A public health supply agency runs central stores in which pallets move between fixed conveyors. Forklifts do this today, in aisles that people also use. The agency is tendering for a self-driving robot that carries one pallet on a powered conveyor deck, takes it from one station and hands it to the next without a person. Its own technicians will maintain the robots, so a battery or a drive wheel must be changeable on site with hand tools and a jack.

Stations deliver pallets with the 1,200 mm side across the direction of transfer, so the bottom boards also lie across it. The station ends overhang: below 500 mm, the last 150 mm is free.

| Item | Target or limit |
|---|---|
| Yearly volume | 150 |
| Pallet | EPAL, 800 x 1,200 x 144 mm |
| Load, pallet included | 1,500 kg, 1,800 mm high, centre within 75 mm of the pallet's middle |
| Transfer height | 727 mm |
| Gap between docked decks | 30 to 50 mm |
| Pallet arrives off centre | up to 20 mm |
| Transfer, once docked | within 20 s |
| Size without load | 1,700 x 1,550 x 900 mm |
| Turns on the spot within | 2,100 mm circle |
| Empty mass | 650 kg at most |
| Speed, laden | at least 1.4 m/s |
| Start, laden | 0.3 m/s² up a 1% slope |
| Stop from full speed, laden | within 1.5 m, without tipping |
| Floor joints and dips | up to 10 mm |
| Work between charges | 4 h, half of it laden travel; recharges by itself |
| Surroundings | indoors, dry, 5 to 35 °C |
| Safety | ISO 3691-4, people in the aisles |

# The design

## What the load does to the robot

The load weighs 14.7 kN. With up to 600 kg of robot I size the drives for 2,100 kg. The load's centre can stand 727 + 900 = 1,627 mm above the floor. During a transfer the whole load may balance for a moment on one bottom board at the deck's nose. That case sizes the deck, and braking with a tall load sizes the wheelbase.

## Three choices that set the layout

| Question | Option | At the brief's limits | Result |
|---|---|---|---|
| Carry boards that lie across the travel | Driven rollers | A 100 mm board always needs two rollers under it: 50 mm pitch, some 28 long rollers | Rejected |
| | Two chains | Every board on the deck rests on both | Chosen |
| Keep grip on the drive wheels | Sprung wheels | 1.5 kN of drive at 0.6 grip needs 2.5 kN on each wheel; 5 kN of spring takes most of the empty robot's weight off its castors | Rejected |
| | Rocking bogies | Wheel load grows with payload | Chosen |
| Stand still in a transfer | Wheel brakes alone | Empty, about 1 kN of grip against 2 kN of drag from the first board | Rejected |
| | Four floor locks | 4 x 1 kN x 0.6 = 2.4 kN, and more as the load arrives | Chosen |

All stations share one height, so the deck needs no lift. A fixed pedestal carries it from 416 to 540 mm, and the conveyor gearbox hangs partly in that space. The base reaches 63 mm past the deck's nose, so at a 30 mm gap it stands 33 mm under the station, where the brief leaves room.

## Running gear

Each bogie joins a 200 mm drive wheel at mid-length to a castor 520 mm ahead, and rocks on a 35 mm pin 280 mm ahead of the axle. The rear castors are bolted solid. The drive wheels get about 560/840 x 200/480 = 28% of the weight, near 2.9 kN each when laden. At 0.6 grip that holds 1.7 kN with the load centred, above the 1.5 kN peak. With the load 75 mm to one side the lighter wheel holds an estimated 1.4 kN, still above the 1.26 kN that a 1.2 m/s² stop takes. If a twisted floor lifts a rear castor, the wheel on the other one's side keeps only about 0.6 x 200/480 x (10.3 - 6.9) = 0.85 kN at steady speed. Stops there must be worked out before release; they may need a rocking rear axle.

The pins are the forward tipping line. With the load 100 mm forward (75 of its own, 25 of play at the stop) and 450 kg of chassis centred 380 mm up, the rear castors lift at 9.81 x (1,500 x 180 + 450 x 280) / (1,500 x 1,497 + 450 x 250) = 1.6 m/s². A safety stop is set to 1.2.

## What each drive needs and gives

| Axis | Needs | Gives |
|---|---|---|
| Drive wheel, 20:1 | 2,100 kg x (0.3 + 0.1) m/s² = 42 N m each, plus rolling; 126 in a stop | 60 N m, 150 peak |
| Conveyor, 50:1 | 14.7 kN x 0.18 x 38.2 mm = 101 N m to start | 140 N m, 320 peak |
| Pallet stop | under 0.5 N m to raise the finger | 3.5 N m |
| Floor lock | 1 kN push; about 8 kN held as the last board comes on | 1 kN; holds 10 kN |

A pallet balanced on its middle board at the nose brings a lock to nearly 10 kN, which leaves no margin. Taper roller bearings in the hub carry the wheel load, so the gearbox carries only torque.

## Chains, rollers and stops

Two duplex 10B chains run 946 mm apart on grooved steel strips. At peak torque each pulls 320 / 0.0382 / 2 = 4.2 kN. One idler in each track rises 32 mm, two pitches, to take up wear. Nine idle rollers support the boards' middles.

The front cross tube is the weak section. With the load 75 mm to one side, the heavier track carries 8.5 kN. At the nose this puts 8.5 x 1,088/860 = 10.8 kN on the tube. Over 143 mm to the drilled bolt holes that gives about 145 MPa, against a yield of 235. Each transfer loads it anew, so fatigue at the holes is still to be worked out.

Chains slipping under a stopped pallet push with 0.4 x 14.7 = 5.9 kN. The 15 mm stop finger takes it 48 mm above its shaft: 6,000 x 32 / 2,250 = 85 MPa beside the hub. The shaft lies along the travel, so the push goes into the cheeks and not into the motor.

Polyethylene guide bars stand 1,224 mm apart. A pallet up to 22 mm off centre touches only plastic as it enters.

## Pieces at 150 robots a year

This volume favours cut and bent sheet, sawn sections and welding in jigs. Only the covers and the light diffusers are shaped over forms of their own.

| Pieces | Material | Process and what it asks |
|---|---|---|
| Chassis walls, seats, bogie arms, deck cheeks | S235, powder-coated | Laser-cut and welded; tabs locate the walls, joining holes are drilled after welding |
| Pedestal and cross tubes | S235 square tube | Sawn, welded; closed tubes are vented |
| Skirts, aprons, guards | S235, 2 to 3 mm | Laser-cut, mostly bent or rolled |
| Top plate, deck cover, bay lid | 5052 aluminium | Laser-cut; cover and lid bent |
| Upper covers | ABS, 4 mm | Vacuum-formed, so the walls have draft |
| Hubs, rollers, pins | S235, C45, 42CrMo4 | Turned; the pivot pin is hardened and ground |
| Wear strips | C45 | Sawn from bright bar, grooved |
| Guide bars | HDPE | Sawn and milled; for the bolts, one round hole and three slots |
| Charging pads | Copper, nickel-plated | Laser-cut |

A guide bar is fixed 660 mm from its farthest slot. Over 15 K it grows there by about 660 x 0.00018 x 15 = 1.8 mm; the slots allow 3.

Motors, gearboxes, castors, wheels, chains, sprockets, bearings, floor locks, slides, battery and electronics are bought, all but the light board.

## Seeing people, power and cables

Two laser scanners in opposite corners look out through a slot, 176.5 mm above the floor. Four depth cameras watch above and below that plane. Five stop buttons and both scanners act on the safety controller, which brakes, removes torque and opens two contactors.

Cables pass through windows in the walls, hang in slack loops at the bogies and rise to the deck inside the pedestal. Two copper pads under the front take the charge.

## Building and servicing it

Chassis, bogies, pedestal and deck are welded and coated separately. Bogies go in from below, then electrics, skirts and top plate. The pedestal is bolted on and the covers slide in under the top plate's edge. The deck is lowered on to two dowels and bolted; its tray of electrics, stops and cover go in last.

The 45 kg battery slides out at the rear once the cover is off and its one plug is pulled. A drive wheel comes off sideways through an arch, with the robot jacked and the skirt, sill and hatch removed.

## Check against the brief

| Target | Verdict |
|---|---|
| 150 a year | Met; no process needs a larger batch |
| Pallet and height | Met: 1,224 mm between guides, chain top at 727 |
| Load | Missed: the floor locks have no margin, even on a flat floor, and on a twisted floor a rear castor can pass its rating (see below) |
| Docking gap | The base fits under the station. The crossing is open: at 50 mm the end idlers' tops stand 51 + 50 = 101 mm from the station, more than a 100 mm board; its dip must be worked out with the station's nose |
| 20 mm off centre | Met: 22 mm on plastic |
| Transfer in 20 s | About 13 s: locks 3 + 3, travel 7; to be tested |
| Size | Met: 1,544 x 1,408 x 803 mm over cups, buttons and screw heads |
| Turning circle | 1,909 mm, met; starting a laden turn takes an estimated 129 of 150 N m, to be tested |
| Mass | 525 kg estimated; to be weighed |
| Speed | Met: 150 rpm x 0.628 m = 1.57 m/s |
| Start on 1% | Met within the 150 N m peak; the continuous rating alone leaves 18 N m a wheel for rolling |
| Stop | 1.57² / 2.4 = 1.03 m, leaving 0.3 s to react; to be tested, with grip on a twisted floor still open |
| 10 mm joints | Bogies need 1.2° of their 3°; from rest against a 10 mm edge the front castors take about 8.0 x 0.65 = 5.2 kN of push, and the drives peak at 3.0, so larger castors or a run-up must be worked out; rear castors see below; to be tested |
| 4 h | 3.07 kWh usable at about 0.57 kW = 5.4 h; to be tested |
| Recharging by itself | Pads fitted; to be tested with the dock |
| 5 to 35 °C | Met for the guide bars; electronics to be tested |
| ISO 3691-4 | To be tested |
| Service on site | Met; the 45 kg battery takes two people to lift |

Two bought parts are too weak. The model that follows still has them, and both hold up its release. To be done next:

1. **Floor locks:** work out the worst load on one lock and choose a type that holds it with the safety factor usual for load-bearing actuators. A larger case may need a new seat and more room behind the skirt.
2. **Rear castors:** if a twisted floor lifts one, the other can carry (1,500 x 380 + 450 x 280) / 760 = 916 kg with the load 100 mm back, against a 900 kg rating, and a safety stop in reverse adds up to 1.2 x (1,500 x 1,497 + 450 x 250) / (9.81 x 760) = 380 kg. Choose castors rated above 1,300 kg at 1.57 m/s; larger ones may need a higher seat, wider gaps in the walls and more room beside the locks' motors.

These weak spots stay open:

- **Centre rollers:** at 164 mm pitch, a 100 mm board is at times between two of them; its sag there must be worked out.
- **Single stop finger:** it stands 260 mm off centre, so with the load 75 mm to the far side the guide bars take 5.9 x 335/800 = 2.5 kN; their bolts must be checked for it.

design.py (build123d, millimetres) builds the pieces and their assembly, and ends with product, the parts list, where each made piece names the folder of its shop programs. Its other words: bodies: what moves as one, the first standing still; joins: how the copies of a body hold; joints: a tree, each at 0 in the pose drawn; stops: copies that meet at the end of a range; couples: gears, screws, belts and cables; rolls: how it runs on the floor; cables: drawn only; order: each copy with the way it comes from, and how far; show: about six seconds of the product at work; along: threaded on before the wire is fixed; carries: the load of its use; yearly: how many are made in a year; spec: the ratings, loads, sizes and flows of such a product; drives: what moves each axis; tools: tool points with their payload. Part 1 of 5:

FILE: design.py
"""Pallet-carrying mobile robot with a two-strand chain conveyor deck. x runs toward the display, y across, z up."""

import functools
import math
import re

from build123d import *


CLEAR = {3: 3.4, 4: 4.5, 5: 5.5, 6: 6.6, 8: 9, 10: 11, 12: 13.5}  # clearance holes, ISO 273 medium
SUNK_HEAD = {m: 2.24 * m for m in CLEAR}  # ISO 10642
PANEL_HOLE = 22.5  # for 22 mm controls, IEC 60947-5-1
CLINCH_HOLE = {4: 5.4, 5: 6.4}  # for self-clinching nuts in thin sheet
LEAD_HOLE, VENT_HOLE, ACCESS_HOLE, SLEEVE_HOLE = 9, 7, 22, 10.2
DOWEL_SLIP = 10.5  # both frames are drilled in jigs after welding
BRACKET_T, CLAMP_T = 3, 2
LARGE_WASHER = (18, 6.4, 1.6)  # ISO 7093 M6, on the charging block, the strap and the guide bars
WASHER = {4: (9, 4.3, 0.8), 14: (28, 15, 2.5)}  # ISO 7089
SPRING_WASHER = (11.8, 6.1, 1.6)  # DIN 127 B M6, pressed flat

# ---- base: skirt, scanner slot and light strip
BASE_X, BASE_Y, BASE_R = 770, 530, 110  # half length, half width, corner radius
SKIRT_Z, SKIRT_TOP, SKIRT_T, SKIRT_SEAM_Y = 30, 155, 3, 352
SKIRT_NOTCH = ((483, SKIRT_Z), (404, 80))
VENTS, VENT_PITCH, VENT_Z, VENT_HIGH, VENT_LOW = 17, 32, 118, 44, 26
SIDE_CUP_X, END_CUP_Y, CUP_DEEP, CUP_RIM = 553, 322, 12, 2
SIDE_CUP, END_CUP, CUP_SINK = (56, 48), (32, 26), (16, 8)  # rim and body diameters; the screw's recess
CUP_FLOOR = CUP_RIM - CUP_SINK[1]
POST, POST_HOLE = (25, 20), 60
SILL_X, SILL_Y, SILL_TOP, SILL_T = 500, 524, 95, 2
SILL_SCREWS = [(x, 505) for x in (-345, -195, 195, 345)]
LIGHT_Z, LIGHT_H, LIGHT_T, LIGHT_X, LIGHT_Y = 200, 15, 5, 553, 312
LIGHT_BOND = 1  # foam tape under the diffuser: acrylic grows more than steel
LIGHT_RAIL, LIGHT_TAPE, LIGHT_INSET, LIGHT_SHORT = (2, 13), (2, 10), 11, 10  # thickness and height of both; their common face; they end short of the diffuser

# ---- upper covers; outlines are half length, half width, corner radius and the bow of the ends
COVER_Z, COVER_H, COVER_T, RIM_H, SEAM_X, SEAM_GAP = 216, 190, 4, 10, 290, 2
CROWN, FOOT, LIP = (722, 468, 140, 22), (768, 486, 150, 36), (646, 432, 100)
# heights and insets from the seam (0.52) past the corner (1 to 2) to the middle of the end (3)
CREASE = ((0.52, 89), (1.5, 38), (2.1, 37), (3, 32))
SHOULDER = ((0.52, 80), (1.4, 22), (3, 20))
SHOULDER_IN = ((0.52, 38), (1.3, 5), (3, 3))
BROW = ((2.3, 0), (2.5, 10))
FACET_X, FACET_Z, FACET_LEAN, FACET_W, SCOOP_R = 722, 135, 17, 310, 5
SCREEN, SCREEN_R, SCREEN_Y, SCREEN_SINK, DISPLAY_SCREWS = (100, 76), 4, -65, 4, [(-30, 0), (30, 0)]
BUTTONS = [(35 + 42 * i, v) for v in (20, -20) for i in range(3)]
BUTTON_FIELD, BUTTON_FIELD_Y, BUTTON_SINK = (132, 92), 81, 1
COVER_SCREW_X, COVER_SCREW_Z, SHOULDER_SCREW_Z = 306, 136, 25
RIM_NOTCH, RIM_NOTCH_R = (110, 8), 4  # over each scanner
TOP_X, TOP_Y, TOP_R, TOP_T, BROW_Y = 682, 456, 125, 10, 240

# ---- chassis
FLOOR_Z, FLOOR_T, WALL_T, END_T, SHELF_T = 36, 4, 5, 4, 2
INNER_Y, OUTER_Y, END_X, BULKHEAD_X = 200, 425, 640, 110  # inner faces
WINDOW_Z, LOW_WINDOW_Z, CABLE_WINDOW_Z, CORNER_WINDOWS = 325, 100, 128, [(390, 100), (390, 240)]
TAB, TAB_PLAY, WALL_TABS, CROSS_TABS = (30, 3), 0.4, (-400, 400), (-120, 120)  # the walls stand in slots of the floor for welding
ARCH, SPINE = (230, 196), 30  # a drive wheel comes off sideways through its arch
ARCH_SCREWS = [(x, 176) for x, _ in SILL_SCREWS]
JACK_PAD, JACK_PAD_AT = (50, 50, 8), (650, 410)  # under the walls' corners
HATCH, HATCH_Z = (2 * INNER_Y, 176), 216  # battery and control plate slide out here once an end cover is off
FLOOR_TOP, CHASSIS_TOP = FLOOR_Z + FLOOR_T, COVER_Z + COVER_H
WALL_X, WALL_Y, POST_H = END_X + END_T, OUTER_Y + WALL_T, SKIRT_TOP - SHELF_T - FLOOR_TOP
WELL_W = OUTER_Y - INNER_Y - WALL_T
WELL_Y = OUTER_Y - WELL_W / 2
SEAT_L, SEAT_T = 200, 12
LUG, LUG_T, LUG_HOLE, LIP_PLAY = (30, 28), 8, 15, 0.5
SIDE_LUG_X, END_LUG_Y = (-480, -200, 200, 480), (-290, 290)
SCANNER_X, SCANNER_Y, SCANNER_Z, SCANNER_W = 700, -460, 196, 80
SCANNER_SCREEN, SCANNER_SCREEN_Z = (26, 12), 11
# A scanner's bracket stands on three studs, between nuts: they set its height by 1.5 and its level by 1.6 degrees either way, a sixth of a turn giving 0.1 degree.
SCAN_Z, SCANNER_FEET, SCANNER_BACK = 176.5, [(5, -52), (5, 52), (-65, 52)], [(-18, 12), (18, 12), (0, 26)]
SCANNER_SEAT_T, LEVEL_NUT_H, LEVEL_RANGE, LEVEL_HOLE, KEY_HOLE = 6, 2.5, 1.5, 6, 11
SCANNER_FOOT_Z = SKIRT_TOP + LEVEL_RANGE + LEVEL_NUT_H
# Two cameras stand in the mouth of the slot at each end. The one under the scan plane sees from level to 59 degrees up;
# the one over it sees from level to 59 degrees down, and so the floor from 100 ahead of the skirt.
CAMERA, CAMERA_X, CAMERA_Z, CAMERA_TILT, CAMERA_HOLES, CAMERA_SINK, CAMERA_PLUG = (100, 25, 24), 727, 146, 30, 42, 5, (-2, 4)
CAMERA_WINDOW, CAMERA_WINDOW_X = (40, CAMERA[0] + 6), CAMERA_X + 9
FAN_X, FAN_Z, FAN_S, FAN_T, FAN_PITCH, FILTER_T = 180, 320, 92, 25, 82.5, 10  # the fans blow filtered air into the bay
ANTENNA_Y, ANTENNA_Z = 260, 330

# ---- running gear
WHEEL_D, WHEEL_W, TRACK = 200, 80, 750
# deck's middle. At the worst of these the rear castors lift at 1.6 m/s2; a safety stop gives 1.2, the spring brakes 1.3 and the drives' peak 1.43.
PIVOT_X, PIVOT_Z, PIVOT_D, BOGIE_SWING = 280, 130, 35, 3
# For a transfer four floor locks set their pads down, each until it presses with 1 kN: together less than the empty robot weighs, and 2.4 kN of grip.
# The pallet's weight then comes on to the pads, which grip with 0.6 of it where the chains drag with 0.4, and the chassis can't nod.
LOCK_X, LOCK_GAP, LOCK_STROKE, RAM_D, LOCK_PAD = 636, 30, 40, 30, (56, 4)
LOCK_CASE, LOCK_HOLES, LOCK_PILOT, LOCK_SEAT = (72, 62, 96), (54, 76), 50, (80, 10)
LOCK_SHIFT = 52  # a lock goes in from the side, then so far along until its motor lies behind the skirt's post
LOCK_SEAT_H = POST_H - SCANNER_SEAT_T
LOCK_Y, LOCK_Z = WALL_Y + LOCK_SEAT[1] + LOCK_CASE[1] / 2, FLOOR_TOP + LOCK_SEAT_H / 2
ARM_T, ARM_TOP, ARM_FLAT, ARM_BORE, ARM_CHAMFER, BOSS_D, BOSS_BORE, BOSS_L = 20, 235, (85, 500), 90, 0.4, 60, 36, 196
PIVOT_FLANGE, PIVOT_SHIM = 2, (45, PIVOT_D, 2)  # shims of 1 to 3 are picked to leave 0.4 of play between the welded walls
HUB_PCD, GEARBOX_PCD, WHEEL_PCD, WHEEL_WEB = 115, 130, 76, (74, 84)
HUB_FLANGE, AXLE_FLANGE, AXLE_BORE, RING_T, KEYWAY_DEEP, NUT_THREAD = 140, 100, 25, 2, 3.3, (40, 1.5, 3)  # thread: size, pitch, end
CUP_SEAT, CONE_SEAT = 67.95, 40.02  # press fits for bearings 32008
CUP_IN, CUP_OUT, SEAL_Z, HUB_END = 19, 33, 53, 61  # places along the hub from the arm's face
NUT_ROOM, TAB_WASHER_T, TAB_SLOT = 76, 1.25, (7, 2.75, 2)  # room for a socket on the lock nut; the slot for its washer: width, depth, end
COLLAR_D, COLLAR_SPIGOT, COLLAR_BORE, COLLAR_T = 70, 50, PIVOT_D + 0.2, 7.8  # the bore allows for welding
KEEPER_T, KEEPER_HOLES = 5, [(-25, -36), (25, -36)]
BUFFER_ARM, BUFFER_H, BUFFER_T, BUFFER_SQUEEZE = 150, 20, 8, 1  # the buffers catch a nod while the skirt is still 8 off the floor and the charging pads 11
CASTOR_X, CASTOR_D, CASTOR_H, CASTOR_TRAIL, CASTOR_HOLES, CASTOR_SEAT_T, CASTOR_PLATE_T = 520, 125, 165, 40, (105, 80), 12, 8
CASTOR_TREAD, CASTOR_ROOM = (7.2, 52), 110  # a tread's two sides; the gap in walls and floor through which a swivelling castor passes
DRIVE_RATIO, CONVEYOR_RATIO, GEARBOX_L, MOTOR_L, BRAKE_L, ENCODER_L = 20, 50, 100, 120, 38, 27
AXLE_Z = WHEEL_D / 2
BUFFER_Z = ARM_TOP + BUFFER_ARM * math.tan(math.radians(BOGIE_SWING)) + BUFFER_H - BUFFER_SQUEEZE

# ---- supply and controls
BATTERY, BATTERY_X, BATTERY_Z, BATTERY_BASE_T, BATTERY_EAR = (440, 350, 165), -356, HATCH_Z + 8, 3, (-235, 160)
BATTERY_TRAY, BATTERY_TRAY_X, BATTERY_TRAY_T, BATTERY_CATCH = (510, 42), -372, 2, (15, 200, 8)
SLIDE, SLIDE_Z, SLIDE_WALL, SLIDE_SCREWS, CARRIAGE_SCREWS = (600, 53, 19), 252, 2, (-270, -90, 90, 270), (-240, -30, 180)
SLIDE_X = SLIDE[0] / 2 - END_X
# Socket and isolator stand on the rear wall beside the hatch: with its one plug pulled, nothing lies in the battery's way.
SOCKET_Y, SOCKET_Z, SOCKET, SOCKET_FLANGE, SOCKET_SCREWS, PLUG_H, POLE_PITCH = 250, 262, (36, 66, 24), 3, [(0, -41), (0, 41)], 40, 22
LATCH, LATCH_BARB = (12, 2, -6), 0.6  # the plug's spring latch: width, thickness and where it catches
ISOLATOR_Z, ISOLATOR_OUT, ISOLATOR, ISOLATOR_LEG, ISOLATOR_SCREWS = 345, 62, (56, 44), 36, [(-56, -16), (-56, 16)]
KEY_NOTCH, KNOB_HOLE = (3.2, 12.9), 34  # the notch of IEC 60947-5-1: width, and reach from the hole's centre
LID, LID_T, LID_LIP, LID_SCREWS = (1180, 418), 1.5, (560, 15), ((1160, 300), (720, 396))  # sheds what falls through the deck into the wheel wells
STRAP_X, STRAP_T = -695, 2  # antistatic strap
BAY_X, BAY_PLATE, BAY_T, BAY_SCREWS = 377, (460, 390), 6, [(218, -183), (218, 183)]
BAY_LEDGE, BAY_TONGUE, BAY_CATCH = (460, 25, 5), (30, 100), (15, 100, 8)  # the control plate slides in on two ledges, its tongue under a catch
CHARGE_X, CHARGE_BLOCK, CHARGE_PAD, PAD_Y, CHARGE_HOLES = 480, (90, 200, 8), (80, 40, 6), 35, (60, 170)
PAD_SCREWS, LUG_WINDOW, LUG_PALM, LUG_BARREL = [(-28, 0), (28, 0)], (22, 36), (12, 2), (13, 24)
BOARD, BOARD_HOLES, BOARD_AT, BOARD_POST = (100, 70, 1.6), (90, 60), (115, -115), 10
BOARD_PLUGS = [(-28, 24), (0, 24), (28, 24), (-20, -24), (20, -24)]  # supply, data, sounder, two light tapes
CONTROL_Z, GEAR_Z = HATCH_Z + BAY_LEDGE[2], 68
# Bought units: length, width, height, sockets, and places on their wall or plate. All fuses of the 48 V rail, the contactors, converters and traction drives
# stand on the outer faces of the end walls, which cool them: the low rows lie open with an end skirt off, the high ones with an end cover off.
CONTACTOR, FUSE_HOLDER = (60, 50, 60, 3), (70, 50, 35, 3)
REAR_GEAR = {
    "Main fuse": (*FUSE_HOLDER, [(-255, GEAR_Z)]),
    "Contactor": (*CONTACTOR, [(-50, GEAR_Z), (-150, GEAR_Z)]),
    "Distributor": (170, 50, 40, 9, [(105, GEAR_Z)]),
    "Charge fuse": (*FUSE_HOLDER, [(255, GEAR_Z)]),
    "Converter": (130, 100, 40, 3, [(285, 256)]),
}
FRONT_GEAR = {
    "Traction drive": (173, 105, 45, 5, [(206, 96), (-206, 96)]),
    "Contactor": (*CONTACTOR, [(50, GEAR_Z)]),
    "Service socket": (60, 50, 35, 3, [(-50, GEAR_Z)]),
    "Motor converter": (70, 50, 35, 3, [(260, 280)]),
    "Lock driver": (120, 40, 30, 6, [(285, 228)]),
}
CONTROL_GEAR = {
    "Computer": (200, 140, 60, 7, [(-85, 100)]),
    "Safety controller": (230, 90, 70, 18, [(-85, -115)]),
    "Ethernet switch": (140, 50, 40, 10, [(125, 130)]),
    "Wireless client": (100, 50, 30, 3, [(125, 60)]),
    "Terminal block": (140, 30, 35, 8, [(125, -15)]),
    "Inertial sensor": (40, 40, 20, 1, [(-140, -20)]),
    "Sounder": (50, 50, 30, 1, [(-50, -20)]),
}
DECK_GEAR = {
    "Conveyor drive": (173, 105, 45, 5, [(150, 0)]),
    "Deck terminal": (330, 60, 30, 18, [(-170, 0)]),
}
ANTENNA, EAR = (60, 40, 20, 1), 12

# ---- pedestal
CASING_X, CASING_Y, CASING_CUT, CASING_SEAM, CASING_T = 620, 380, 110, 465, 2
CASING_SCREWS, CASING_RELIEF = [(-23, 30), (23, 30)], (50, 60, 20)  # the sides are cut down at their ends: height, flat, slope
TUBE, TUBE_WALL, TUBE_R, TIE = 60, 4, 6, (40, 3, 5)  # side, wall and corner radius
LEG_X, LEG_Y, TIE_Y, PAD, PAD_BOLT, DOWEL, DECK_DOWEL = 430, 260, 120, (190, 90, 12), 70, (-70, 28), 48
PEDESTAL_Z, DECK_Z = CHASSIS_TOP + TOP_T, 540
LEG_H, CROSS_TIE_L, LONG_TIE_L = DECK_Z - PEDESTAL_Z - 2 * PAD[2], 2 * LEG_Y - TUBE, 2 * LEG_X - TIE[0]

# ---- deck
DECK_X, DECK_Y, DECK_R, DECK_TOP, BAND_Z, BAND_T = 708, 665, 70, 720, 658, 3
FACE_X, RETURN_Y, APRON_Z, APRON_T = 638, 520, 550, 2
APRON_DROP = ((488, DECK_Z), (410, 490))
APRON_TAB, APRON_SCREW_Y, APRON_FOOT_SPAN = (40, 50, 5), (626, 646), 120
DECK_COVER_T, FACE_SCREW_SPAN, FACE_SCREW_Z, RAIL_T = 2, 78, 698, 3
DECK_SCREW_X = 480
GUIDE_X, GUIDE_Y, GUIDE, GUIDE_WALL, GUIDE_BAR = 694, 657, (80, 35), 4, 40
GUIDE_LAND, GUIDE_CHAMFER, RAIL_SCREWS = 18, 2, [(x, 632) for x in (-590, 0, 590)]
GUIDE_BOLTS, GUIDE_BOLT_Y = (-490, -170, 170, 490), 636
GUIDE_ANCHOR, GUIDE_FLOAT = GUIDE_BOLTS[2], 3  # one sleeve fixes the polyethylene bar; as it grows, it slides in slots on the others and under the rail's posts
PHOTOCELL_X, PHOTOCELL_Y, PHOTOCELL_Z, PHOTOCELL_RISE, PHOTOCELL_TURN, PHOTOCELL_LEAD = (615, -425), 630, 17, 20, 40, (-45, 644)
PHOTOCELL, PHOTOCELL_HOLES, CELL_BRACKET, CELL_FEET = (16, 22, 10), [(-3, -7.5), (-3, 7.5)], (26, 17, 29), [(-7, 11), (7, 11)]
STOP_BUTTON_X, STOP_BUTTON_Z = 538, 688
CHAIN_Y, IDLER_X, IDLER_Z, CHEEK_GAP, CHEEK_T, NOSE_X = 473, 658, 681.5, 45, 4, 709
PITCH, TEETH, LINKS = 15.875, 15, 194  # ISO 606 chain 10B-2
CHAIN_ROLLER, CHAIN_PIN, CHAIN_PLATE_H, CHAIN_ROW, CHAIN_INNER, CHAIN_OUTER, CHAIN_W = 10.16, 5.08, 14.73, 8.3, 9.65, 13.28, 36.2
# The chain's rollers run on the two lands of a grooved steel strip, which also guide it; two strips lie end to end in each track.
STRIP, STRIP_GROOVE, STRIP_RAMP, STRIP_BAR, STRIP_SCREWS = (600, 25, 12), (8, 9), 60, (1220, 6), (-250, 0, 250)
SHIM_T = 0.5  # idlers and rollers go in 1 short, and shims are picked to fill the gap between the welded cheeks
SHAFT_D, SHAFT_L, KEY, LONG_KEY, GEARMOTOR_Y, GEARMOTOR = 30, 988, (8, 7, 32), 80, 250, (130, 110, 130)  # DIN 6885 keys
TAKE_UP, GUARD_T, GUARD_SCREW_X, LEDGE = 32, 2, 60, (1200, 15, 4)  # the take-up is two pitches
SADDLE, SADDLE_Z, SADDLE_BLOCK, SADDLE_SEAT, SLEEVE_D, SLEEVE_HUB = (30, 48, 3), -56, 12, 14, 28, 18  # a screw jacks the take-up idler by its sleeve
NOSE_GUARD = [(192, 600.5), (192, 629), (683, 629), (708, 654), (708, 690.5)]  # up the nose; behind it, it closes the track from below
SHAFT_HOLE = 40  # the drive shaft is drawn out sideways here
FLANGE_BOLTS, BEARING_PAD, TORQUE_PIN, TORQUE_HOLES, TORQUE_T = 117, (160, 100, 20), (-365, 570), 90, 6
ROLLERS, ROLLER_PITCH, ROLLER_D, ROLLER_L, ROLLER_GAP = 9, 164, 65, 128, 132
ROLLER_BORE, ROLLER_SEAT, ROLLER_CHIN = 41, 16, 622  # the bore leaves the bearings 6204 their shoulders, DIN 5418
ROLLER_FIT, JOURNAL = 46.99, 20.01  # press fits for bearings 6204
TRAY, TRAY_Y, TRAY_T, TRAY_SCREWS = (920, 130, 25), -144, 2.5, (-15, 35)
FINGER_X, FINGER_Y, FINGER_Z, FINGER, FINGER_TAIL, FINGER_CHEEK_T = 425, 260, 690, (120, 60, 15), 45, 10
FINGER_PIN, GUSSET_T, GUSSET_SPAN = (35, -35), 6, 38
# One sensor lies just inside the lowered finger's edge, the other just inside the raised finger's flag: each is covered only in the last 3 degrees.
FINGER_SENSORS, FINGER_FLAG, SENSOR_GAP = [(100, -9), (0, -72)], (78, -3.5, 20), 1  # the flag's length and edges
FINGER_BORE, FINGER_HUB, STOP_BUSH, STOP_SHIM = 20, (32, -30, 10), (23, 11.5, 30, 1.5), (28, 20, 1)  # the shim is picked to leave 0.2 of play
FORK = FINGER_HUB[2] + STOP_BUSH[3] + 0.2  # from a finger's middle out to its outer cheek
MOTOR_FORK = LEG_X - TUBE / 2 - FINGER_X - FINGER[2] / 2  # and in to the cheek that carries the motor
STUB, COUPLING, MOTOR_POST = (12, -43, -57), (30, -44, -79), 45  # diameters and ends along the stop's shaft
HUB_SET, STUB_SET, WORM_SET, FLAT = -20, -52, -73, (10, 1.5)  # places of set screws, and their flats
WORM_HOLES, WORM_PLATE_T, WORM_PLATE_HOLES = [(u, v) for u in (-35, 13) for v in (-15, 15)], 4, [(-25, -32), (32, 16)]
PALLET = (800, 1200, 144)  # EN 13698-1
FRAME_Z, TUBE_END = DECK_Z + TUBE, DECK_Y - 5
SPROCKET_R = PITCH / 2 / math.sin(math.pi / TEETH)
CHAIN_TOP = IDLER_Z + SPROCKET_R + CHAIN_PLATE_H / 2
SNUB_X, SNUB_Z = 2 * SPROCKET_R, IDLER_Z - 2 * SPROCKET_R
SHAFT_Z = SNUB_Z - ((LINKS - 2 * TEETH) * PITCH - 4 * IDLER_X + 2 * SNUB_X) / 2
CHEEK_LOW = SHAFT_Z - BEARING_PAD[1] / 2
STRIP_Z = IDLER_Z + SPROCKET_R - CHAIN_ROLLER / 2 - STRIP[2]
CHEEK_IN, CHEEK_OUT = CHAIN_Y - CHEEK_GAP / 2 - CHEEK_T, CHAIN_Y + CHEEK_GAP / 2 + CHEEK_T
ROLLER_OUT, ROLLER_Z = ROLLER_GAP / 2 + CHEEK_T, CHAIN_TOP - ROLLER_D / 2
ROLLER_X = [ROLLER_PITCH * (i - ROLLERS // 2) for i in range(ROLLERS)]


# ---- turned sections, as (diameter, place along the axis): the outside from the first end, then the inside back

def cup_section(rim, body):
    return ([(body - 1, -CUP_DEEP), (body, 0.5 - CUP_DEEP), (body, 0), (rim, 0), (rim, CUP_RIM - 1), (rim - 2, CUP_RIM)],
            [(CUP_SINK[0], CUP_RIM), (CUP_SINK[0], CUP_FLOOR), (CLEAR[8], CUP_FLOOR), (CLEAR[8], -CUP_DEEP)])


COLLAR = ([(COLLAR_D - 1, -COLLAR_T), (COLLAR_D, 0.5 - COLLAR_T), (COLLAR_D, 0), (COLLAR_SPIGOT, 0), (COLLAR_SPIGOT, WALL_T - 0.5), (COLLAR_SPIGOT - 1, WALL_T)],
          [(COLLAR_BORE + 2, WALL_T), (COLLAR_BORE, WALL_T - 1), (COLLAR_BORE, 1 - COLLAR_T), (COLLAR_BORE + 2, -COLLAR_T)])
BOSS = ([(BOSS_D - 2, -BOSS_L / 2), (BOSS_D, 1 - BOSS_L / 2), (BOSS_D, BOSS_L / 2 - 1), (BOSS_D - 2, BOSS_L / 2)],
        [(41, BOSS_L / 2), (39, BOSS_L / 2 - 1), (39, BOSS_L / 2 - 26), (BOSS_BORE, BOSS_L / 2 - 26), (BOSS_BORE, 26 - BOSS_L / 2), (39, 26 - BOSS_L / 2), (39, 1 - BOSS_L / 2), (41, -BOSS_L / 2)])
PIN_D, PIN_L, PIN_NECK, PIN_GROOVE = PIVOT_D - 0.05, WELL_W + 2 * WALL_T + 4, 27, (-0.2, KEEPER_T + 0.2)
PIVOT_PIN = ([(PIN_D - 3, -PIN_L), (PIN_D, 3 - PIN_L), (PIN_D, PIN_GROOVE[0]), (PIN_NECK, PIN_GROOVE[0]), (PIN_NECK, PIN_GROOVE[1]), (PIN_D, PIN_GROOVE[1]), (PIN_D, 11), (PIN_D - 2, 12)], [])
HUB = ([(ARM_BORE - 2, -10), (ARM_BORE - 0.04, -9), (ARM_BORE - 0.04, 0), (HUB_FLANGE, 0), (HUB_FLANGE, 11), (HUB_FLANGE - 2, 12), (88, 12), (88, HUB_END - 1), (86, HUB_END)],
       [(74, HUB_END), (72, HUB_END - 1), (72, SEAL_Z), (CUP_SEAT, SEAL_Z), (CUP_SEAT, CUP_OUT), (62, CUP_OUT), (62, CUP_IN), (CUP_SEAT, CUP_IN), (CUP_SEAT, 4), (NUT_ROOM, 0), (NUT_ROOM, -9), (NUT_ROOM + 2, -10)])
AXLE = ([(37, -12), (40, -10.5), (40, NUT_THREAD[2] + 1), (CONE_SEAT, NUT_THREAD[2] + 2), (CONE_SEAT, SEAL_Z - 1), (48, SEAL_Z - 1), (50, SEAL_Z + 1), (50, 64),
         (AXLE_FLANGE, 64), (AXLE_FLANGE, WHEEL_WEB[0]), (49.96, WHEEL_WEB[0]), (49.96, 81), (48, 82)],
        [(AXLE_BORE + 2, 82), (AXLE_BORE, 81), (AXLE_BORE, -11), (AXLE_BORE + 2, -12)])
ROLLER = ([(ROLLER_D - 4, -ROLLER_L / 2), (ROLLER_D, 2 - ROLLER_L / 2), (ROLLER_D, ROLLER_L / 2 - 2), (ROLLER_D - 4, ROLLER_L / 2)],
          [(48, ROLLER_L / 2), (ROLLER_FIT, ROLLER_L / 2 - 0.5), (ROLLER_FIT, ROLLER_L / 2 - ROLLER_SEAT), (ROLLER_BORE, ROLLER_L / 2 - ROLLER_SEAT),
           (ROLLER_BORE, ROLLER_SEAT - ROLLER_L / 2), (ROLLER_FIT, ROLLER_SEAT - ROLLER_L / 2), (ROLLER_FIT, 0.5 - ROLLER_L / 2), (48, -ROLLER_L / 2)])
ROLLER_AXLE_L = ROLLER_GAP - 2 * SHIM_T
ROLLER_AXLE = ([(18, -ROLLER_AXLE_L / 2), (JOURNAL, 1 - ROLLER_AXLE_L / 2), (JOURNAL, ROLLER_SEAT - ROLLER_L / 2), (25, ROLLER_SEAT - ROLLER_L / 2),
                (25, ROLLER_L / 2 - ROLLER_SEAT), (JOURNAL, ROLLER_L / 2 - ROLLER_SEAT), (JOURNAL, ROLLER_AXLE_L / 2 - 1), (18, ROLLER_AXLE_L / 2)], [])
FINGER_SHAFT_D, STUB_D, WORM_SHAFT = FINGER_BORE - 0.04, STUB[0] - 0.03, 8
FINGER_SHAFT = ([(11, STUB[2]), (STUB_D, STUB[2] + 0.5), (STUB_D, STUB[1]), (19, STUB[1]), (FINGER_SHAFT_D, STUB[1] + 0.5), (FINGER_SHAFT_D, 21.5), (19, 22)], [])
STOP_HUB = ([(FINGER_HUB[0] - 1, FINGER_HUB[1]), (FINGER_HUB[0], FINGER_HUB[1] + 0.5), (FINGER_HUB[0], FINGER_HUB[2] - 0.5), (FINGER_HUB[0] - 1, FINGER_HUB[2])],
            [(FINGER_BORE + 1, FINGER_HUB[2]), (FINGER_BORE, FINGER_HUB[2] - 0.5), (FINGER_BORE, FINGER_HUB[1] + 0.5), (FINGER_BORE + 1, FINGER_HUB[1])])


# ---- sketch and feature helpers

def pierce(d, *points):
    with Locations(*points):
        Circle(d / 2, mode=Mode.SUBTRACT)


def window(w, h, r, *points):
    with Locations(*points):
        RectangleRounded(w, h, r, mode=Mode.SUBTRACT)


def cut_out(w, h, *points):
    with Locations(*points):
        Rectangle(w, h, mode=Mode.SUBTRACT)


def grid(w, h, x=0, y=0):
    return [(x + u * w / 2, y + v * h / 2) for u in (-1, 1) for v in (-1, 1)]


def ring(pcd, n, start=0):
    return [(pcd / 2 * math.cos(math.radians(start + 360 * i / n)), pcd / 2 * math.sin(math.radians(start + 360 * i / n))) for i in range(n)]


def mirrored(half):
    """An outline from its right half."""
    return [*half, *((-p[0], *p[1:]) for p in half[::-1])]


def outline(points, mode=Mode.ADD):
    """A polygon; a third number rounds that corner."""
    corners = [Vector(*p[:2]) for p in points]
    start = (corners[-1] + corners[0]) / 2
    add(Face(Wire(rounded_line([start, *corners, start], [p[2] if len(p) > 2 else 0 for p in points]))).clean(), mode=mode)


def rounded_line(points, radii):
    edges, here = [], points[0]
    for a, b, c, r in zip(points, points[1:], points[2:], radii):
        u, v = (a - b).normalized(), (c - b).normalized()
        half = math.radians(u.get_angle(v)) / 2
        p, q = b + u * (r / math.tan(half)), b + v * (r / math.tan(half))
        edges.append(Edge.make_line(here, p))
        if r:
            edges.append(Edge.make_three_point_arc(p, b + (u + v).normalized() * (r / math.sin(half) - r), q))
        here = q
    return [*edges, Edge.make_line(here, points[-1])]


def beside(points, d):
    """A polyline moved d to its left."""
    left = [Vector(a.Y - b.Y, b.X - a.X).normalized() for a, b in zip(points, points[1:])]
    return [p + (m + n) * (d / (1 + m.dot(n))) for p, m, n in zip(points, left[:1] + left, left + left[-1:])]


def folded(points, t, *radii):
    """The section of a bent strip that lies left of the points, with these inside radii."""
    line = [Vector(*p) for p in points]
    other = beside(line, t)
    lefts = [(b - a).cross(c - b).Z > 0 for a, b, c in zip(line, line[1:], line[2:])]
    radii = radii * len(lefts) if len(radii) == 1 else radii
    add(Face(Wire([*rounded_line(line, [r + t * k for r, k in zip(radii, lefts)]), Edge.make_line(line[-1], other[-1]),
                   *rounded_line(other, [r + t * (not k) for r, k in zip(radii, lefts)]), Edge.make_line(other[0], line[0])])))


def spun(outside, inside=(), mode=Mode.ADD):
    """Revolves a section about z."""
    points = [*outside, *(inside or [(0, outside[-1][1]), (0, outside[0][1])])]
    with BuildSketch(Plane.XZ) as half:
        outline([(d / 2, *rest) for d, *rest in points])
    revolve(half.sketch, Axis.Z, mode=mode)


def rod(d, z0, z1, *points, mode=Mode.ADD):
    with Locations(*[(x, y, (z0 + z1) / 2) for x, y in points or [(0, 0)]]):
        Cylinder(d / 2, abs(z1 - z0), mode=mode)


def drill(plane, d, depth, *points):
    """Holes from a plane, against its normal."""
    with BuildSketch(plane) as circles:
        with Locations(*points):
            Circle(d / 2)
    extrude(circles.sketch, -depth, mode=Mode.SUBTRACT)


def countersink(plane, m, *points, head=0):
    head = head or SUNK_HEAD[m]
    with Locations(*[plane.location * Pos(*p) for p in points]):
        Cone(CLEAR[m] / 2, head / 2, (head - CLEAR[m]) / 2, align=(Align.CENTER, Align.CENTER, Align.MAX), mode=Mode.SUBTRACT)


def block(l, w, z0, z1, *points, mode=Mode.ADD):
    with Locations(*[(x, y, (z0 + z1) / 2) for x, y in points or [(0, 0)]]):
        Box(l, w, z1 - z0, mode=mode)


def ear_holes(gear):
    return [(x + u * (l + EAR) / 2, y) for l, _, _, _, places in gear.values() for x, y in places for u in (-1, 1)]


def at(x, y, z, way=(0, 0, 1), x_dir=None):
    """A place whose z points along way."""
    return Plane((x, y, z), x_dir or ((0, 1, 0) if way[0] and not way[1] else (1, 0, 0)), way).location


# ---- chassis weldment

SCANNER_AT = Pos(SCANNER_X, SCANNER_Y) * Rot(0, 0, -45)
SCANNER_STUDS = [(s * p.X, s * p.Y) for s in (1, -1) for p in [(SCANNER_AT * Pos(*foot)).position for foot in SCANNER_FEET]]
FLOOR_NUTS = [*((x, s * y) for x, y in SILL_SCREWS for s in (1, -1)), *grid(*CHARGE_HOLES, CHARGE_X), (STRAP_X, 0)]


def tabs(places):
    with Locations(*[(u, FLOOR_TOP - TAB[1] / 2) for u in places]):
        Rectangle(*TAB)


def castor_gaps():
    window(CASTOR_ROOM, 2 * (LOW_WINDOW_Z + 35 - FLOOR_TOP), 20, (-CASTOR_X, FLOOR_TOP), (CASTOR_X, FLOOR_TOP))


def make_floor_plate():
    with BuildPart() as floor:
        with BuildSketch():
            RectangleRounded(2 * (BASE_X - SKIRT_T), 2 * (BASE_Y - SKIRT_T), BASE_R - SKIRT_T)
            window(2 * END_X - 12, WELL_W - 6, 10, (0, WELL_Y), (0, -WELL_Y))
            window(CASTOR_ROOM, WELL_W + 20, 10, *grid(2 * CASTOR_X, 2 * WELL_Y))
            window(2 * BULKHEAD_X - 20, WELL_Y, 10, *[(0, s * (WELL_Y + SPINE) / 2) for s in (1, -1)])
            window(2 * SILL_X + 16, 20, 4, (0, SILL_Y + 4), (0, -SILL_Y - 4))
            cut_out(ARCH[0], BASE_Y - WELL_Y, *[(0, s * (BASE_Y + WELL_Y) / 2) for s in (1, -1)])
            window(CHARGE_PAD[0], 2 * PAD_Y + CHARGE_PAD[1], 6, (CHARGE_X, 0))
            window(400, 280, 30, (-BAY_X, 0))
            window(340, 45, 15, *grid(2 * WELL_Y, 935))
            window(260, 280, 30, (PIVOT_X, 0))
            window(LOCK_PAD[0] + 5 + LOCK_SHIFT, LOCK_PAD[0] + 5 + 2 * (BASE_Y - LOCK_Y), LOCK_PAD[0] / 2, *grid(2 * LOCK_X + LOCK_SHIFT, 2 * BASE_Y))
            pierce(KEY_HOLE, *SCANNER_STUDS)
            cut_out(TAB[0] + TAB_PLAY, WELL_W + 2 * WALL_T + TAB_PLAY, *[(x, s * WELL_Y) for x in WALL_TABS for s in (1, -1)])
            cut_out(END_T + TAB_PLAY, TAB[0] + TAB_PLAY, *[(s * (x + END_T / 2), y) for x in (END_X, BULKHEAD_X) for y in CROSS_TABS for s in (1, -1)])
            pierce(CLINCH_HOLE[5], *FLOOR_NUTS)
        extrude(amount=FLOOR_T)
    return floor.part


def make_jack_pad():
    return plain_plate(*JACK_PAD)


def make_inner_wall():
    with BuildPart() as wall:
        with BuildSketch():
            outline(mirrored([(90, 190, 30), (90, FLOOR_TOP), (END_X, FLOOR_TOP), (END_X, CHASSIS_TOP)]))
            tabs(WALL_TABS)
            window(260, 90, 20, (-LEG_X, WINDOW_Z), (LEG_X, WINDOW_Z))
            window(300, 90, 20, (-70, WINDOW_Z))
            window(200, 80, 20, (-CASTOR_X, LOW_WINDOW_Z))
            window(240, 130, 20, (-260, LOW_WINDOW_Z + 25), (CHARGE_X, LOW_WINDOW_Z + 25))
            castor_gaps()
            pierce(COLLAR_SPIGOT + 0.2, (PIVOT_X, PIVOT_Z))
            pierce(FAN_S - 4, (FAN_X, FAN_Z))
            pierce(4, *grid(FAN_PITCH, FAN_PITCH, FAN_X, FAN_Z))
            pierce(5, *[(SLIDE_X + u, SLIDE_Z) for u in SLIDE_SCREWS])
        extrude(amount=WALL_T)
    return wall.part


def make_outer_wall():
    with BuildPart() as wall:
        with BuildSketch():
            outline(mirrored([(ARCH[0] / 2, ARCH[1], 40), (ARCH[0] / 2, FLOOR_TOP), (WALL_X, FLOOR_TOP), (WALL_X, 260), (LIP[0] - LIP[2] - 6, CHASSIS_TOP)]))
            tabs(WALL_TABS)
            window(160, 140, 20, (-LEG_X - 5, WINDOW_Z - 25))
            window(160, 90, 20, (LEG_X + 5, WINDOW_Z))
            window(150, 100, 20, (FAN_X, FAN_Z))
            window(300, 100, 20, (-100, FAN_Z))
            window(200, 70, 20, *[(x, LOW_WINDOW_Z) for x in (-475, -245, 460)])
            castor_gaps()
            pierce(COLLAR_SPIGOT + 0.2, (PIVOT_X, PIVOT_Z))
            pierce(5, *[(PIVOT_X + u, PIVOT_Z + v) for u, v in KEEPER_HOLES], *ARCH_SCREWS)
        extrude(amount=WALL_T)
    return wall.part


def make_wheel_hatch():  # closes the scanner slot's back and floor at a wheel's arch
    low, half = SKIRT_TOP - SHELF_T, ARCH_SCREWS[-1][0] + 12
    with BuildPart() as hatch:
        with BuildSketch(Plane.YZ):
            folded([(WALL_Y, ARCH[1] + 1), (WALL_Y, low), (BASE_Y - SKIRT_T, low)], SHELF_T, 2)
        extrude(amount=half, both=True)
        block(2 * half - ARCH[0], 2 * BASE_Y, low, SKIRT_TOP + 5, (-half, WALL_Y), (half, WALL_Y), mode=Mode.SUBTRACT)
        drill(Plane.XZ.offset(-WALL_Y), CLEAR[5], SHELF_T, *ARCH_SCREWS)
    return hatch.part


def make_end_wall():  # front and rear wall are alike, and each has the holes of both
    with BuildPart() as wall:
        with BuildSketch():
            outline(mirrored([(OUTER_Y, FLOOR_TOP), (OUTER_Y, 260), (LIP[1] - LIP[2] - 6, CHASSIS_TOP)]))
            tabs(CROSS_TABS)
            window(*HATCH, 6, (0, HATCH_Z + HATCH[1] / 2))
            window(360, 42, 10, (0, CABLE_WINDOW_Z))
            window(48, 64, 10, *mirrored(CORNER_WINDOWS))
            window(SOCKET[0] + 1, SOCKET[1] + 1, 3, (-SOCKET_Y, SOCKET_Z))
            window(ISOLATOR[0], 30, 10, (-SOCKET_Y, ISOLATOR_Z))
            pierce(4, *[(ANTENNA_Y + u * (ANTENNA[0] + EAR) / 2, ANTENNA_Z) for u in (-1, 1)], *sorted({*ear_holes(REAR_GEAR), *ear_holes(FRONT_GEAR)}))
            pierce(4, *[(u - SOCKET_Y, z + v) for z, screws in ((SOCKET_Z, SOCKET_SCREWS), (ISOLATOR_Z, ISOLATOR_SCREWS)) for u, v in screws])
        extrude(amount=END_T)
    return wall.part


def make_bulkhead():
    with BuildPart() as wall:
        with BuildSketch():
            outline(mirrored([(INNER_Y, FLOOR_TOP), (INNER_Y, CHASSIS_TOP)]))
            tabs(CROSS_TABS)
            window(320, 130, 25, (0, 140), (0, WINDOW_Z - 20))
            window(2 * SLIDE[2] + 4, SLIDE[1] + 4, 2, (-INNER_Y, SLIDE_Z), (INNER_Y, SLIDE_Z))
        extrude(amount=END_T)
    return wall.part


def make_seat():
    with BuildPart() as seat:
        with BuildSketch():
            with Locations((0, WELL_Y - LEG_Y)):
                Rectangle(SEAT_L, WELL_W)
            window(140, 100, 15, (0, 95))
            pierce(12, (-PAD_BOLT, 0), (PAD_BOLT, 0))
            pierce(10, DOWEL)
            pierce(18, grid(*CASTOR_HOLES, CASTOR_X - LEG_X, WELL_Y - LEG_Y)[0])  # a castor's screws are reached here and through the window
        extrude(amount=SEAT_T)
    return seat.part


def make_castor_seat(width=WELL_W):
    with BuildPart() as seat:
        with BuildSketch():
            Rectangle(CASTOR_HOLES[0] + 40, width)
            pierce(CLEAR[10], *grid(*CASTOR_HOLES))
        extrude(amount=CASTOR_SEAT_T)
    return seat.part


def make_buffer_plate():
    with BuildPart() as plate:
        with BuildSketch():
            Rectangle(50, WELL_W)
            pierce(8, (0, 0))
        extrude(amount=BUFFER_T)
    return plate.part


def make_battery_catch():  # holds the battery's inner end down
    return plain_plate(*BATTERY_CATCH)


def make_plate_ledge():
    with BuildPart() as ledge:
        with BuildSketch():
            Rectangle(*BAY_LEDGE[:2], align=(Align.CENTER, Align.MAX))
            pierce(6, (BAY_SCREWS[1][0], BAY_SCREWS[1][1] - INNER_Y))
        extrude(amount=BAY_LEDGE[2])
    return ledge.part


def make_plate_catch():  # holds the control plate's inner end down
    return plain_plate(*BAY_CATCH)


def make_lock_seat():  # on a corner of the walls; two of them also prop the scanners' seats
    with BuildPart() as seat:
        with BuildSketch():
            Rectangle(LOCK_SEAT[0], LOCK_SEAT_H)
            pierce(LOCK_PILOT + 0.4, (0, 0))
            pierce(8, *grid(*LOCK_HOLES))
        extrude(amount=LOCK_SEAT[1])
    return seat.part


def make_scanner_seat():  # under the shelf's corner
    (front, side), back, rim = SCANNER_FEET[1], SCANNER_FEET[2][0], 12
    with BuildPart() as seat:
        with BuildSketch():
            outline([(front + rim, -side - rim, 8), (front + rim, side + rim, 8), (back - rim, side + rim, 8), (back - rim, side - rim, 8), (-30, -side - rim, 8)])
            pierce(5, *SCANNER_FEET)
        extrude(amount=SCANNER_SEAT_T)
    return seat.part


def make_pivot_collar():
    with BuildPart() as collar:
        spun(*COLLAR)
    return collar.part


def make_skirt_post():
    with BuildPart() as post:
        block(*POST, 0, POST_H)
        drill(Plane.XZ.offset(POST[1] / 2), 8, POST[1], (0, POST_HOLE))
    return post.part


def make_shelf():
    """One end of the scanner slot's floor, as far as the wheels' arches."""
    x, y, r, start = BASE_X - SKIRT_T, BASE_Y - SKIRT_T, BASE_R - SKIRT_T, ARCH[0] / 2 + 1
    with BuildPart() as shelf:
        with BuildSketch():
            outline([(start, WALL_Y), (WALL_X, WALL_Y), (WALL_X, -WALL_Y), (start, -WALL_Y), (start, -y), (x, -y, r), (x, y, r), (start, y)])
            window(CAMERA_WINDOW[0] + 2 * (x - CAMERA_WINDOW_X), CAMERA_WINDOW[1], 2, (x, 0))
            pierce(LEVEL_HOLE, *SCANNER_STUDS[:3])
        extrude(amount=SHELF_T)
    return shelf.part


CAMERA_PLANE = Plane((0, 0, 0), (0, 1, 0), (math.cos(math.radians(CAMERA_TILT)), 0, math.sin(math.radians(CAMERA_TILT))))
CAMERA_SCREWS = [(-CAMERA_HOLES, 0), (CAMERA_HOLES, 0)]


def make_camera_bracket():
    """Its origin is the middle of the camera's back; its foot lies on the shelf or, turned over, under the slot's roof."""
    top = SKIRT_TOP + BRACKET_T - CAMERA_Z
    on_back = lambda z: (-z * math.tan(math.radians(CAMERA_TILT)), z)
    with BuildPart() as bracket:
        with BuildSketch(Plane.XZ):
            folded([on_back(-9), on_back(top), (-45, top)], BRACKET_T, 3)
        extrude(amount=CAMERA[0] / 2, both=True)
        drill(CAMERA_PLANE, CLINCH_HOLE[4], BRACKET_T, *CAMERA_SCREWS)
    return bracket.part


def make_slot_roof():
    x, y = BASE_X - 1, BASE_Y - 1
    with BuildPart() as roof:
        with BuildSketch():
            outline([(LIGHT_X + 20, -WALL_Y), (-WALL_X, -WALL_Y), (-WALL_X, LIGHT_Y + 20), (-x, LIGHT_Y + 20, 5), (-x, -y, BASE_R - 1), (LIGHT_X + 20, -y, 5)])
            window(*CAMERA_WINDOW, 2, (-CAMERA_WINDOW_X, 0))
        extrude(amount=SHELF_T)
    return roof.part


def make_cover_lug(t=LUG_T):
    with BuildPart() as lug:
        with BuildSketch():
            outline(mirrored([(LUG[0] / 2, 0), (LUG[0] / 2, LUG[1], 5)]))
            pierce(5, (0, LUG_HOLE))
        extrude(amount=t)
    return lug.part


COVER_LEAN = math.atan((FOOT[1] - CROWN[1]) / COVER_H)
COVER_SCREW_Y = FOOT[1] - COVER_SCREW_Z * math.tan(COVER_LEAN)
COVER_NORMAL = (0, math.cos(COVER_LEAN), math.sin(COVER_LEAN))
SHOULDER_LEAN = math.atan(SHOULDER_IN[0][1] / (SHOULDER[0][1] - RIM_H))
SHOULDER_SCREW_Y = BASE_Y - 1 - (SHOULDER_SCREW_Z - RIM_H) * math.tan(SHOULDER_LEAN)
SHOULDER_NORMAL = (0, math.cos(SHOULDER_LEAN), math.sin(SHOULDER_LEAN))


def make_cover_bracket():
    """Its origin is the screw's place on the cover's outside."""
    behind = lambda z: (-COVER_T / math.cos(COVER_LEAN) - z * math.tan(COVER_LEAN), z)
    with BuildPart() as bracket:
        with BuildSketch(Plane.YZ):
            folded([(WALL_Y - COVER_SCREW_Y, -22), behind(-22), behind(14)], BRACKET_T, 3)
        extrude(amount=14, both=True)
        drill(Plane((0, 0, 0), (1, 0, 0), COVER_NORMAL), CLINCH_HOLE[5], 10, (0, 0))
    return bracket.part

def make_shoulder_bracket():
    """Its origin is the lower screw's place on the cover's outside."""
    behind = lambda z: (-COVER_T / math.cos(SHOULDER_LEAN) - z * math.tan(SHOULDER_LEAN), z)
    with BuildPart() as bracket:
        with BuildSketch(Plane.YZ):
            folded([behind(-11), behind(16), (WALL_Y - SHOULDER_SCREW_Y, 16)], BRACKET_T, 3)
        extrude(amount=12, both=True)
        drill(Plane((0, 0, 0), (1, 0, 0), SHOULDER_NORMAL), CLINCH_HOLE[5], 10, (0, 0))
    return bracket.part


# ---- skirts, lights and covers

def make_sill():
    with BuildPart() as sill:
        with BuildSketch(Plane.YZ):
            folded([(SILL_Y - 34, FLOOR_Z - SILL_T), (SILL_Y, FLOOR_Z - SILL_T), (SILL_Y, SILL_TOP)], SILL_T, 2)
        extrude(amount=SILL_X, both=True)
        drill(Plane.XY.offset(FLOOR_Z), CLEAR[5], SILL_T, *SILL_SCREWS)
    return sill.part


def make_side_skirt():
    seam = SKIRT_SEAM_Y + SEAM_GAP / 2
    with BuildPart() as skirt:
        with BuildSketch(Plane.XY.offset(SKIRT_Z)):
            folded([(-BASE_X, -seam), (-BASE_X, -BASE_Y), (BASE_X, -BASE_Y), (BASE_X, -seam)], SKIRT_T, BASE_R - SKIRT_T)
        extrude(amount=SKIRT_TOP - SKIRT_Z)
        with BuildSketch(Plane.XZ.offset(BASE_Y)):
            outline(mirrored([(SKIRT_NOTCH[0][0], 0), SKIRT_NOTCH[0], (*SKIRT_NOTCH[1], 30)]))
            with Locations((-SIDE_CUP_X, FLOOR_TOP + POST_HOLE), (SIDE_CUP_X, FLOOR_TOP + POST_HOLE)):
                Circle(SIDE_CUP[1] / 2 + 0.3)
            for i in range(-(VENTS // 2), VENTS // 2 + 1):  # tapered vents that shrink away from the middle
                h = VENT_LOW + round((VENT_HIGH - VENT_LOW) * (1 - abs(i) / (VENTS // 2)) ** 2)
                x = i * VENT_PITCH
                outline([(x - 0.1 * h, VENT_Z - h / 2, 2), (x + 0.1 * h, VENT_Z - h / 2, 2), (x + 0.23 * h, VENT_Z + h / 2, 2), (x - 0.23 * h, VENT_Z + h / 2, 2)])
        extrude(amount=-SKIRT_T, mode=Mode.SUBTRACT)
    return skirt.part


END_CUP_Z = SKIRT_TOP - SHELF_T - POST_HOLE


def make_end_skirt():
    with BuildPart() as skirt:
        with BuildSketch():
            outline(mirrored([(SKIRT_SEAM_Y - SEAM_GAP / 2, SKIRT_Z, 2), (SKIRT_SEAM_Y - SEAM_GAP / 2, SKIRT_TOP, 2)]))
            pierce(END_CUP[1] + 0.6, (-END_CUP_Y, END_CUP_Z), (END_CUP_Y, END_CUP_Z))
        extrude(amount=SKIRT_T)
    return skirt.part


def make_side_cup():
    with BuildPart() as cup:
        spun(*cup_section(*SIDE_CUP))
    return cup.part


def make_end_cup():
    with BuildPart() as cup:
        spun(*cup_section(*END_CUP))
    return cup.part


def light_run(inset, t, high, short=0):
    with BuildPart() as strip:
        with BuildSketch():
            folded([(inset - BASE_X, LIGHT_Y - short), (inset - BASE_X, inset - BASE_Y), (LIGHT_X - short, inset - BASE_Y)], t, BASE_R - inset - t)
        extrude(amount=high)
    return strip.part


def make_light_diffuser():
    return light_run(1, LIGHT_T, LIGHT_H - LIGHT_BOND)


def make_bonding_tape():
    return light_run(1, LIGHT_T, LIGHT_BOND)


def make_light_rail():  # the tape is stuck on its outer face, shines outward and sheds its heat into it
    return light_run(LIGHT_INSET, *LIGHT_RAIL, LIGHT_SHORT)


def make_light_tape():
    return light_run(LIGHT_INSET - LIGHT_TAPE[0], *LIGHT_TAPE, LIGHT_SHORT)


def ease(table, s):
    for (s0, v0), (s1, v1) in zip(table, table[1:]):
        if s <= s1:
            u = max(0, (s - s0) / (s1 - s0))
            return v0 + (v1 - v0) * u * u * (3 - 2 * u)
    return table[-1][1]


def arcs(a, b, r, bow):
    """Of an outline with bowed ends: the corner's centre, the bow's centre, their distance, and the angle where they meet."""
    big = ((b - r) ** 2 + bow ** 2) / (2 * bow)
    return Vector(a - r - bow, b - r), Vector(a - r - big, 0), big, math.asin((b - r) / big)


def reach(p, n, a, b, r, bow=0.01):
    """How far it is from p along n to an outline."""
    corner, centre, big, lean = arcs(a, b, r, bow)
    d = 0
    for _ in range(12):
        q = p + n * d
        if math.atan2(q.Y, q.X - centre.X) < lean and q.X > corner.X - r:
            d -= max((q - centre).length - big - r, q.Y - b)
        else:
            d -= q.Y - b if q.X < corner.X else (q - corner).length - r
    return d


def cover_section(s, filled=0):
    """The cover's wall square to its crown: rim, shoulder, crease, drafted wall and lip. s: 0 mid-side, 3 mid-end, 6 the other side.
    With filled, the room that lies so far under the outside."""
    corner, centre, big, lean = arcs(*CROWN)
    q, side = (s, 1) if s <= 3 else (6 - s, -1)
    turn = math.pi / 2 + (lean - math.pi / 2) * max(q - 1, 0) if q <= 2 else lean * (3 - q)
    n = Vector(math.cos(turn), math.sin(turn))
    p = Vector(corner.X * q, CROWN[1]) if q <= 1 else corner + n * CROWN[2] if q <= 2 else centre + n * (big + CROWN[2])
    rim, foot, lip = reach(p, n, BASE_X, BASE_Y, BASE_R), reach(p, n, *FOOT), reach(p, n, *LIP) - 6
    on_wall = lambda z: Vector(foot * (1 - z / COVER_H), z)
    top, wall = COVER_H + ease(BROW, q), filled or COVER_T
    outer = [Vector(rim, 0), Vector(rim - 1, RIM_H), Vector(rim - 1 - ease(SHOULDER_IN, q), ease(SHOULDER, q)), on_wall(ease(CREASE, q)), on_wall(top), Vector(lip, top)]
    inner = beside(outer, wall)
    inner[0] = Vector(inner[0].X, 0)
    skin = lambda line, t: rounded_line(line, [12 - t, 10 - t, 6 + t, 10 - t])
    if filled:
        heel = [inner[-1], Vector(lip - 14, inner[-1].Y), Vector(lip - 14, 0), inner[0]]
        edges = [*skin(inner, wall), *(Edge.make_line(a, b) for a, b in zip(heel, heel[1:]))]
    else:
        edges = [*skin(outer, 0), Edge.make_line(outer[-1], inner[-1]), *skin(inner, wall), Edge.make_line(inner[0], outer[0])]
    return Plane((p.X, p.Y * side, 0), (n.X, n.Y * side, 0), (n.Y * side, -n.X, 0)) * Wire(edges)


SEAM = SEAM_X / arcs(*CROWN)[0].X
HOOD_RUNS = ((SEAM, 1, 6), (1, 2, 14), (2, 2.3, 3), (2.3, 3.7, 28), (3.7, 4, 3), (4, 5, 14), (5, 6 - SEAM, 6))  # from, to, steps
FACET = Plane((FACET_X, 0, FACET_Z), (0, 1, 0), (math.cos(math.radians(FACET_LEAN)), 0, math.sin(math.radians(FACET_LEAN))))
COVER_SCREWS = [Plane((COVER_SCREW_X, s * y, z), (1, 0, 0), (0, s * normal[1], normal[2]))
                for y, z, normal in ((COVER_SCREW_Y, COVER_SCREW_Z, COVER_NORMAL), (SHOULDER_SCREW_Y, SHOULDER_SCREW_Z, SHOULDER_NORMAL)) for s in (1, -1)]
LIP_SCREWS = [(x, s * (WALL_Y + LUG_HOLE)) for s in (1, -1) for x in SIDE_LUG_X] + [(s * (WALL_X + LUG_HOLE), y) for s in (1, -1) for y in END_LUG_Y]


def hood(runs=HOOD_RUNS, filled=0):
    """Lofts side, corner, end, corner and side, and sews them into one solid."""
    lofts = [Solid.make_loft([cover_section(a + (b - a) * i / n, filled) for i in range(n + 1)]).faces() for a, b, n in runs]
    return Solid(Shell([lofts[0][-2], *(face for faces in lofts for face in faces[:-2]), lofts[-1][-1]]))


def panel_recess(wall=0):
    """The scoop that leaves the flat facet; with wall, the same seen from inside the cover."""
    with BuildPart() as scoop:
        for depth in (-wall, 30):
            grow = depth + wall * math.sqrt(2)
            with BuildSketch(FACET.offset(depth)):
                with Locations((0, 45)):
                    RectangleRounded(FACET_W + 2 * grow, 190 + 2 * grow, 12 + grow)
        loft(ruled=True)
    return scoop.part


@functools.cache
def end_cover():
    """What front and rear cover share: one tool forms both."""
    backing, scoop = panel_recess(COVER_T) & hood(((2.2, 3.8, 16),), COVER_T / 2), panel_recess()
    with BuildPart() as cover:
        add(hood())
        add(backing)
        fillet(cover.edges(Select.NEW), SCOOP_R)
        add(scoop, mode=Mode.SUBTRACT)
        fillet(cover.edges(Select.NEW), SCOOP_R + COVER_T)
        with BuildSketch(Plane.XY.offset(COVER_H - 10)):
            RectangleRounded(2 * LIP[0], 2 * LIP[1], LIP[2])
            with Locations(*[p for p in LIP_SCREWS if p[0] > SEAM_X]):
                Circle(CLEAR[6] / 2)
        extrude(amount=30, mode=Mode.SUBTRACT)
        with Locations(*[plane.location for plane in COVER_SCREWS]):
            Cylinder(CLEAR[6] / 2, 3 * COVER_T, mode=Mode.SUBTRACT)
        with BuildSketch(Plane(SCANNER_AT * Plane.YZ.location)):
            RectangleRounded(RIM_NOTCH[0], 2 * RIM_NOTCH[1], RIM_NOTCH_R)
        extrude(amount=SCANNER_W, mode=Mode.SUBTRACT)
    return cover.part


def make_front_cover():
    shell = end_cover()
    with BuildPart() as cover:
        add(shell)
        with BuildSketch(FACET.offset(1)):
            with Locations((SCREEN_Y, 0)):
                RectangleRounded(*SCREEN, SCREEN_R)
            with Locations(*BUTTONS):
                Circle(PANEL_HOLE / 2)
        extrude(amount=-2 * COVER_T, mode=Mode.SUBTRACT)
        with BuildSketch(FACET):  # the controls stand in a sunk field
            with Locations((BUTTON_FIELD_Y, 0)):
                RectangleRounded(*BUTTON_FIELD, SCREEN_R)
        extrude(amount=-BUTTON_SINK, mode=Mode.SUBTRACT)
    return cover.part


def make_rear_cover():
    shell = end_cover()
    with BuildPart() as cover:
        add(shell)
        drill(Plane.YZ.offset(BASE_X), KNOB_HOLE, BASE_X - WALL_X, (-SOCKET_Y, ISOLATOR_Z - COVER_Z))  # it comes off over the isolator's knob
    return cover.part


def make_side_cover():
    with BuildPart() as cover:
        extrude(Face(cover_section(0)), SEAM_X - SEAM_GAP, both=True)
        block(2 * SEAM_X, 2 * LIP[1], COVER_H - 10, COVER_H + 10, mode=Mode.SUBTRACT)
        drill(Plane.XY.offset(COVER_H), CLEAR[6], COVER_T, *[p for p in LIP_SCREWS if abs(p[0]) < SEAM_X and p[1] > 0])
    return cover.part


def make_display_clamp():
    half = SCREEN[0] / 2 + 6
    with BuildPart() as clamp:
        with BuildSketch(Plane.XZ):
            folded([(-half, -COVER_T), (-half, -30), (half, -30), (half, -COVER_T)], CLAMP_T, 2)
        extrude(amount=15, both=True)
        drill(Plane.XY.offset(CLAMP_T - 30), CLEAR[4], CLAMP_T, *DISPLAY_SCREWS)
    return clamp.part


LEGS = [(sx * LEG_X, sy * LEG_Y) for sx in (1, -1) for sy in (1, -1)]
DOWELS = [(s * (LEG_X + DOWEL[0]), s * (LEG_Y + DOWEL[1])) for s in (1, -1)]
LID_HOLES = [hole for span in LID_SCREWS for hole in grid(*span)]


def make_top_plate():
    quarter = [(TOP_X, BROW_Y + 15, 8), (TOP_X, TOP_Y, TOP_R)]
    with BuildPart() as plate:
        with BuildSketch():
            end = [(LIP[0] - 3, BROW_Y + 2, 8), *quarter]
            outline(mirrored([*[(x, -y, r) for x, y, r in end[::-1]], *end]))
            x, y = LEG_X - PAD[0] / 2 - 20, LEG_Y - PAD[1] / 2 - 25
            quarter = [(x, CASING_Y - 30, 30), (x, y, 20), (CASING_X - 50, y, 30)]  # service and cable opening inside the casing
            outline(mirrored([*[(x, -y, r) for x, y, r in quarter], *quarter[::-1]]), Mode.SUBTRACT)
            pierce(CLEAR[5], *LIP_SCREWS)
            pierce(CLEAR[12], *[(x + u * PAD_BOLT, y) for x, y in LEGS for u in (-1, 1)])
            pierce(CLEAR[10], *DOWELS)
            pierce(5, *LID_HOLES)
        extrude(amount=TOP_T)
    return plate.part


def make_bay_lid():
    half, lip = LID[1] / 2, LID_T - LID_LIP[1]
    with BuildPart() as lid:
        with BuildSketch(Plane.YZ):
            folded([(half, lip), (half, LID_T), (-half, LID_T), (-half, lip)], LID_T, LID_T)
        extrude(amount=LID[0] / 2, both=True)
        block(LID[0] - LID_LIP[0], 8, lip, LID_T, *grid(*LID), mode=Mode.SUBTRACT)  # the drip edges hang only over the wells
        drill(Plane.XY.offset(LID_T), CLEAR[5], LID_T, *LID_HOLES)
    return lid.part
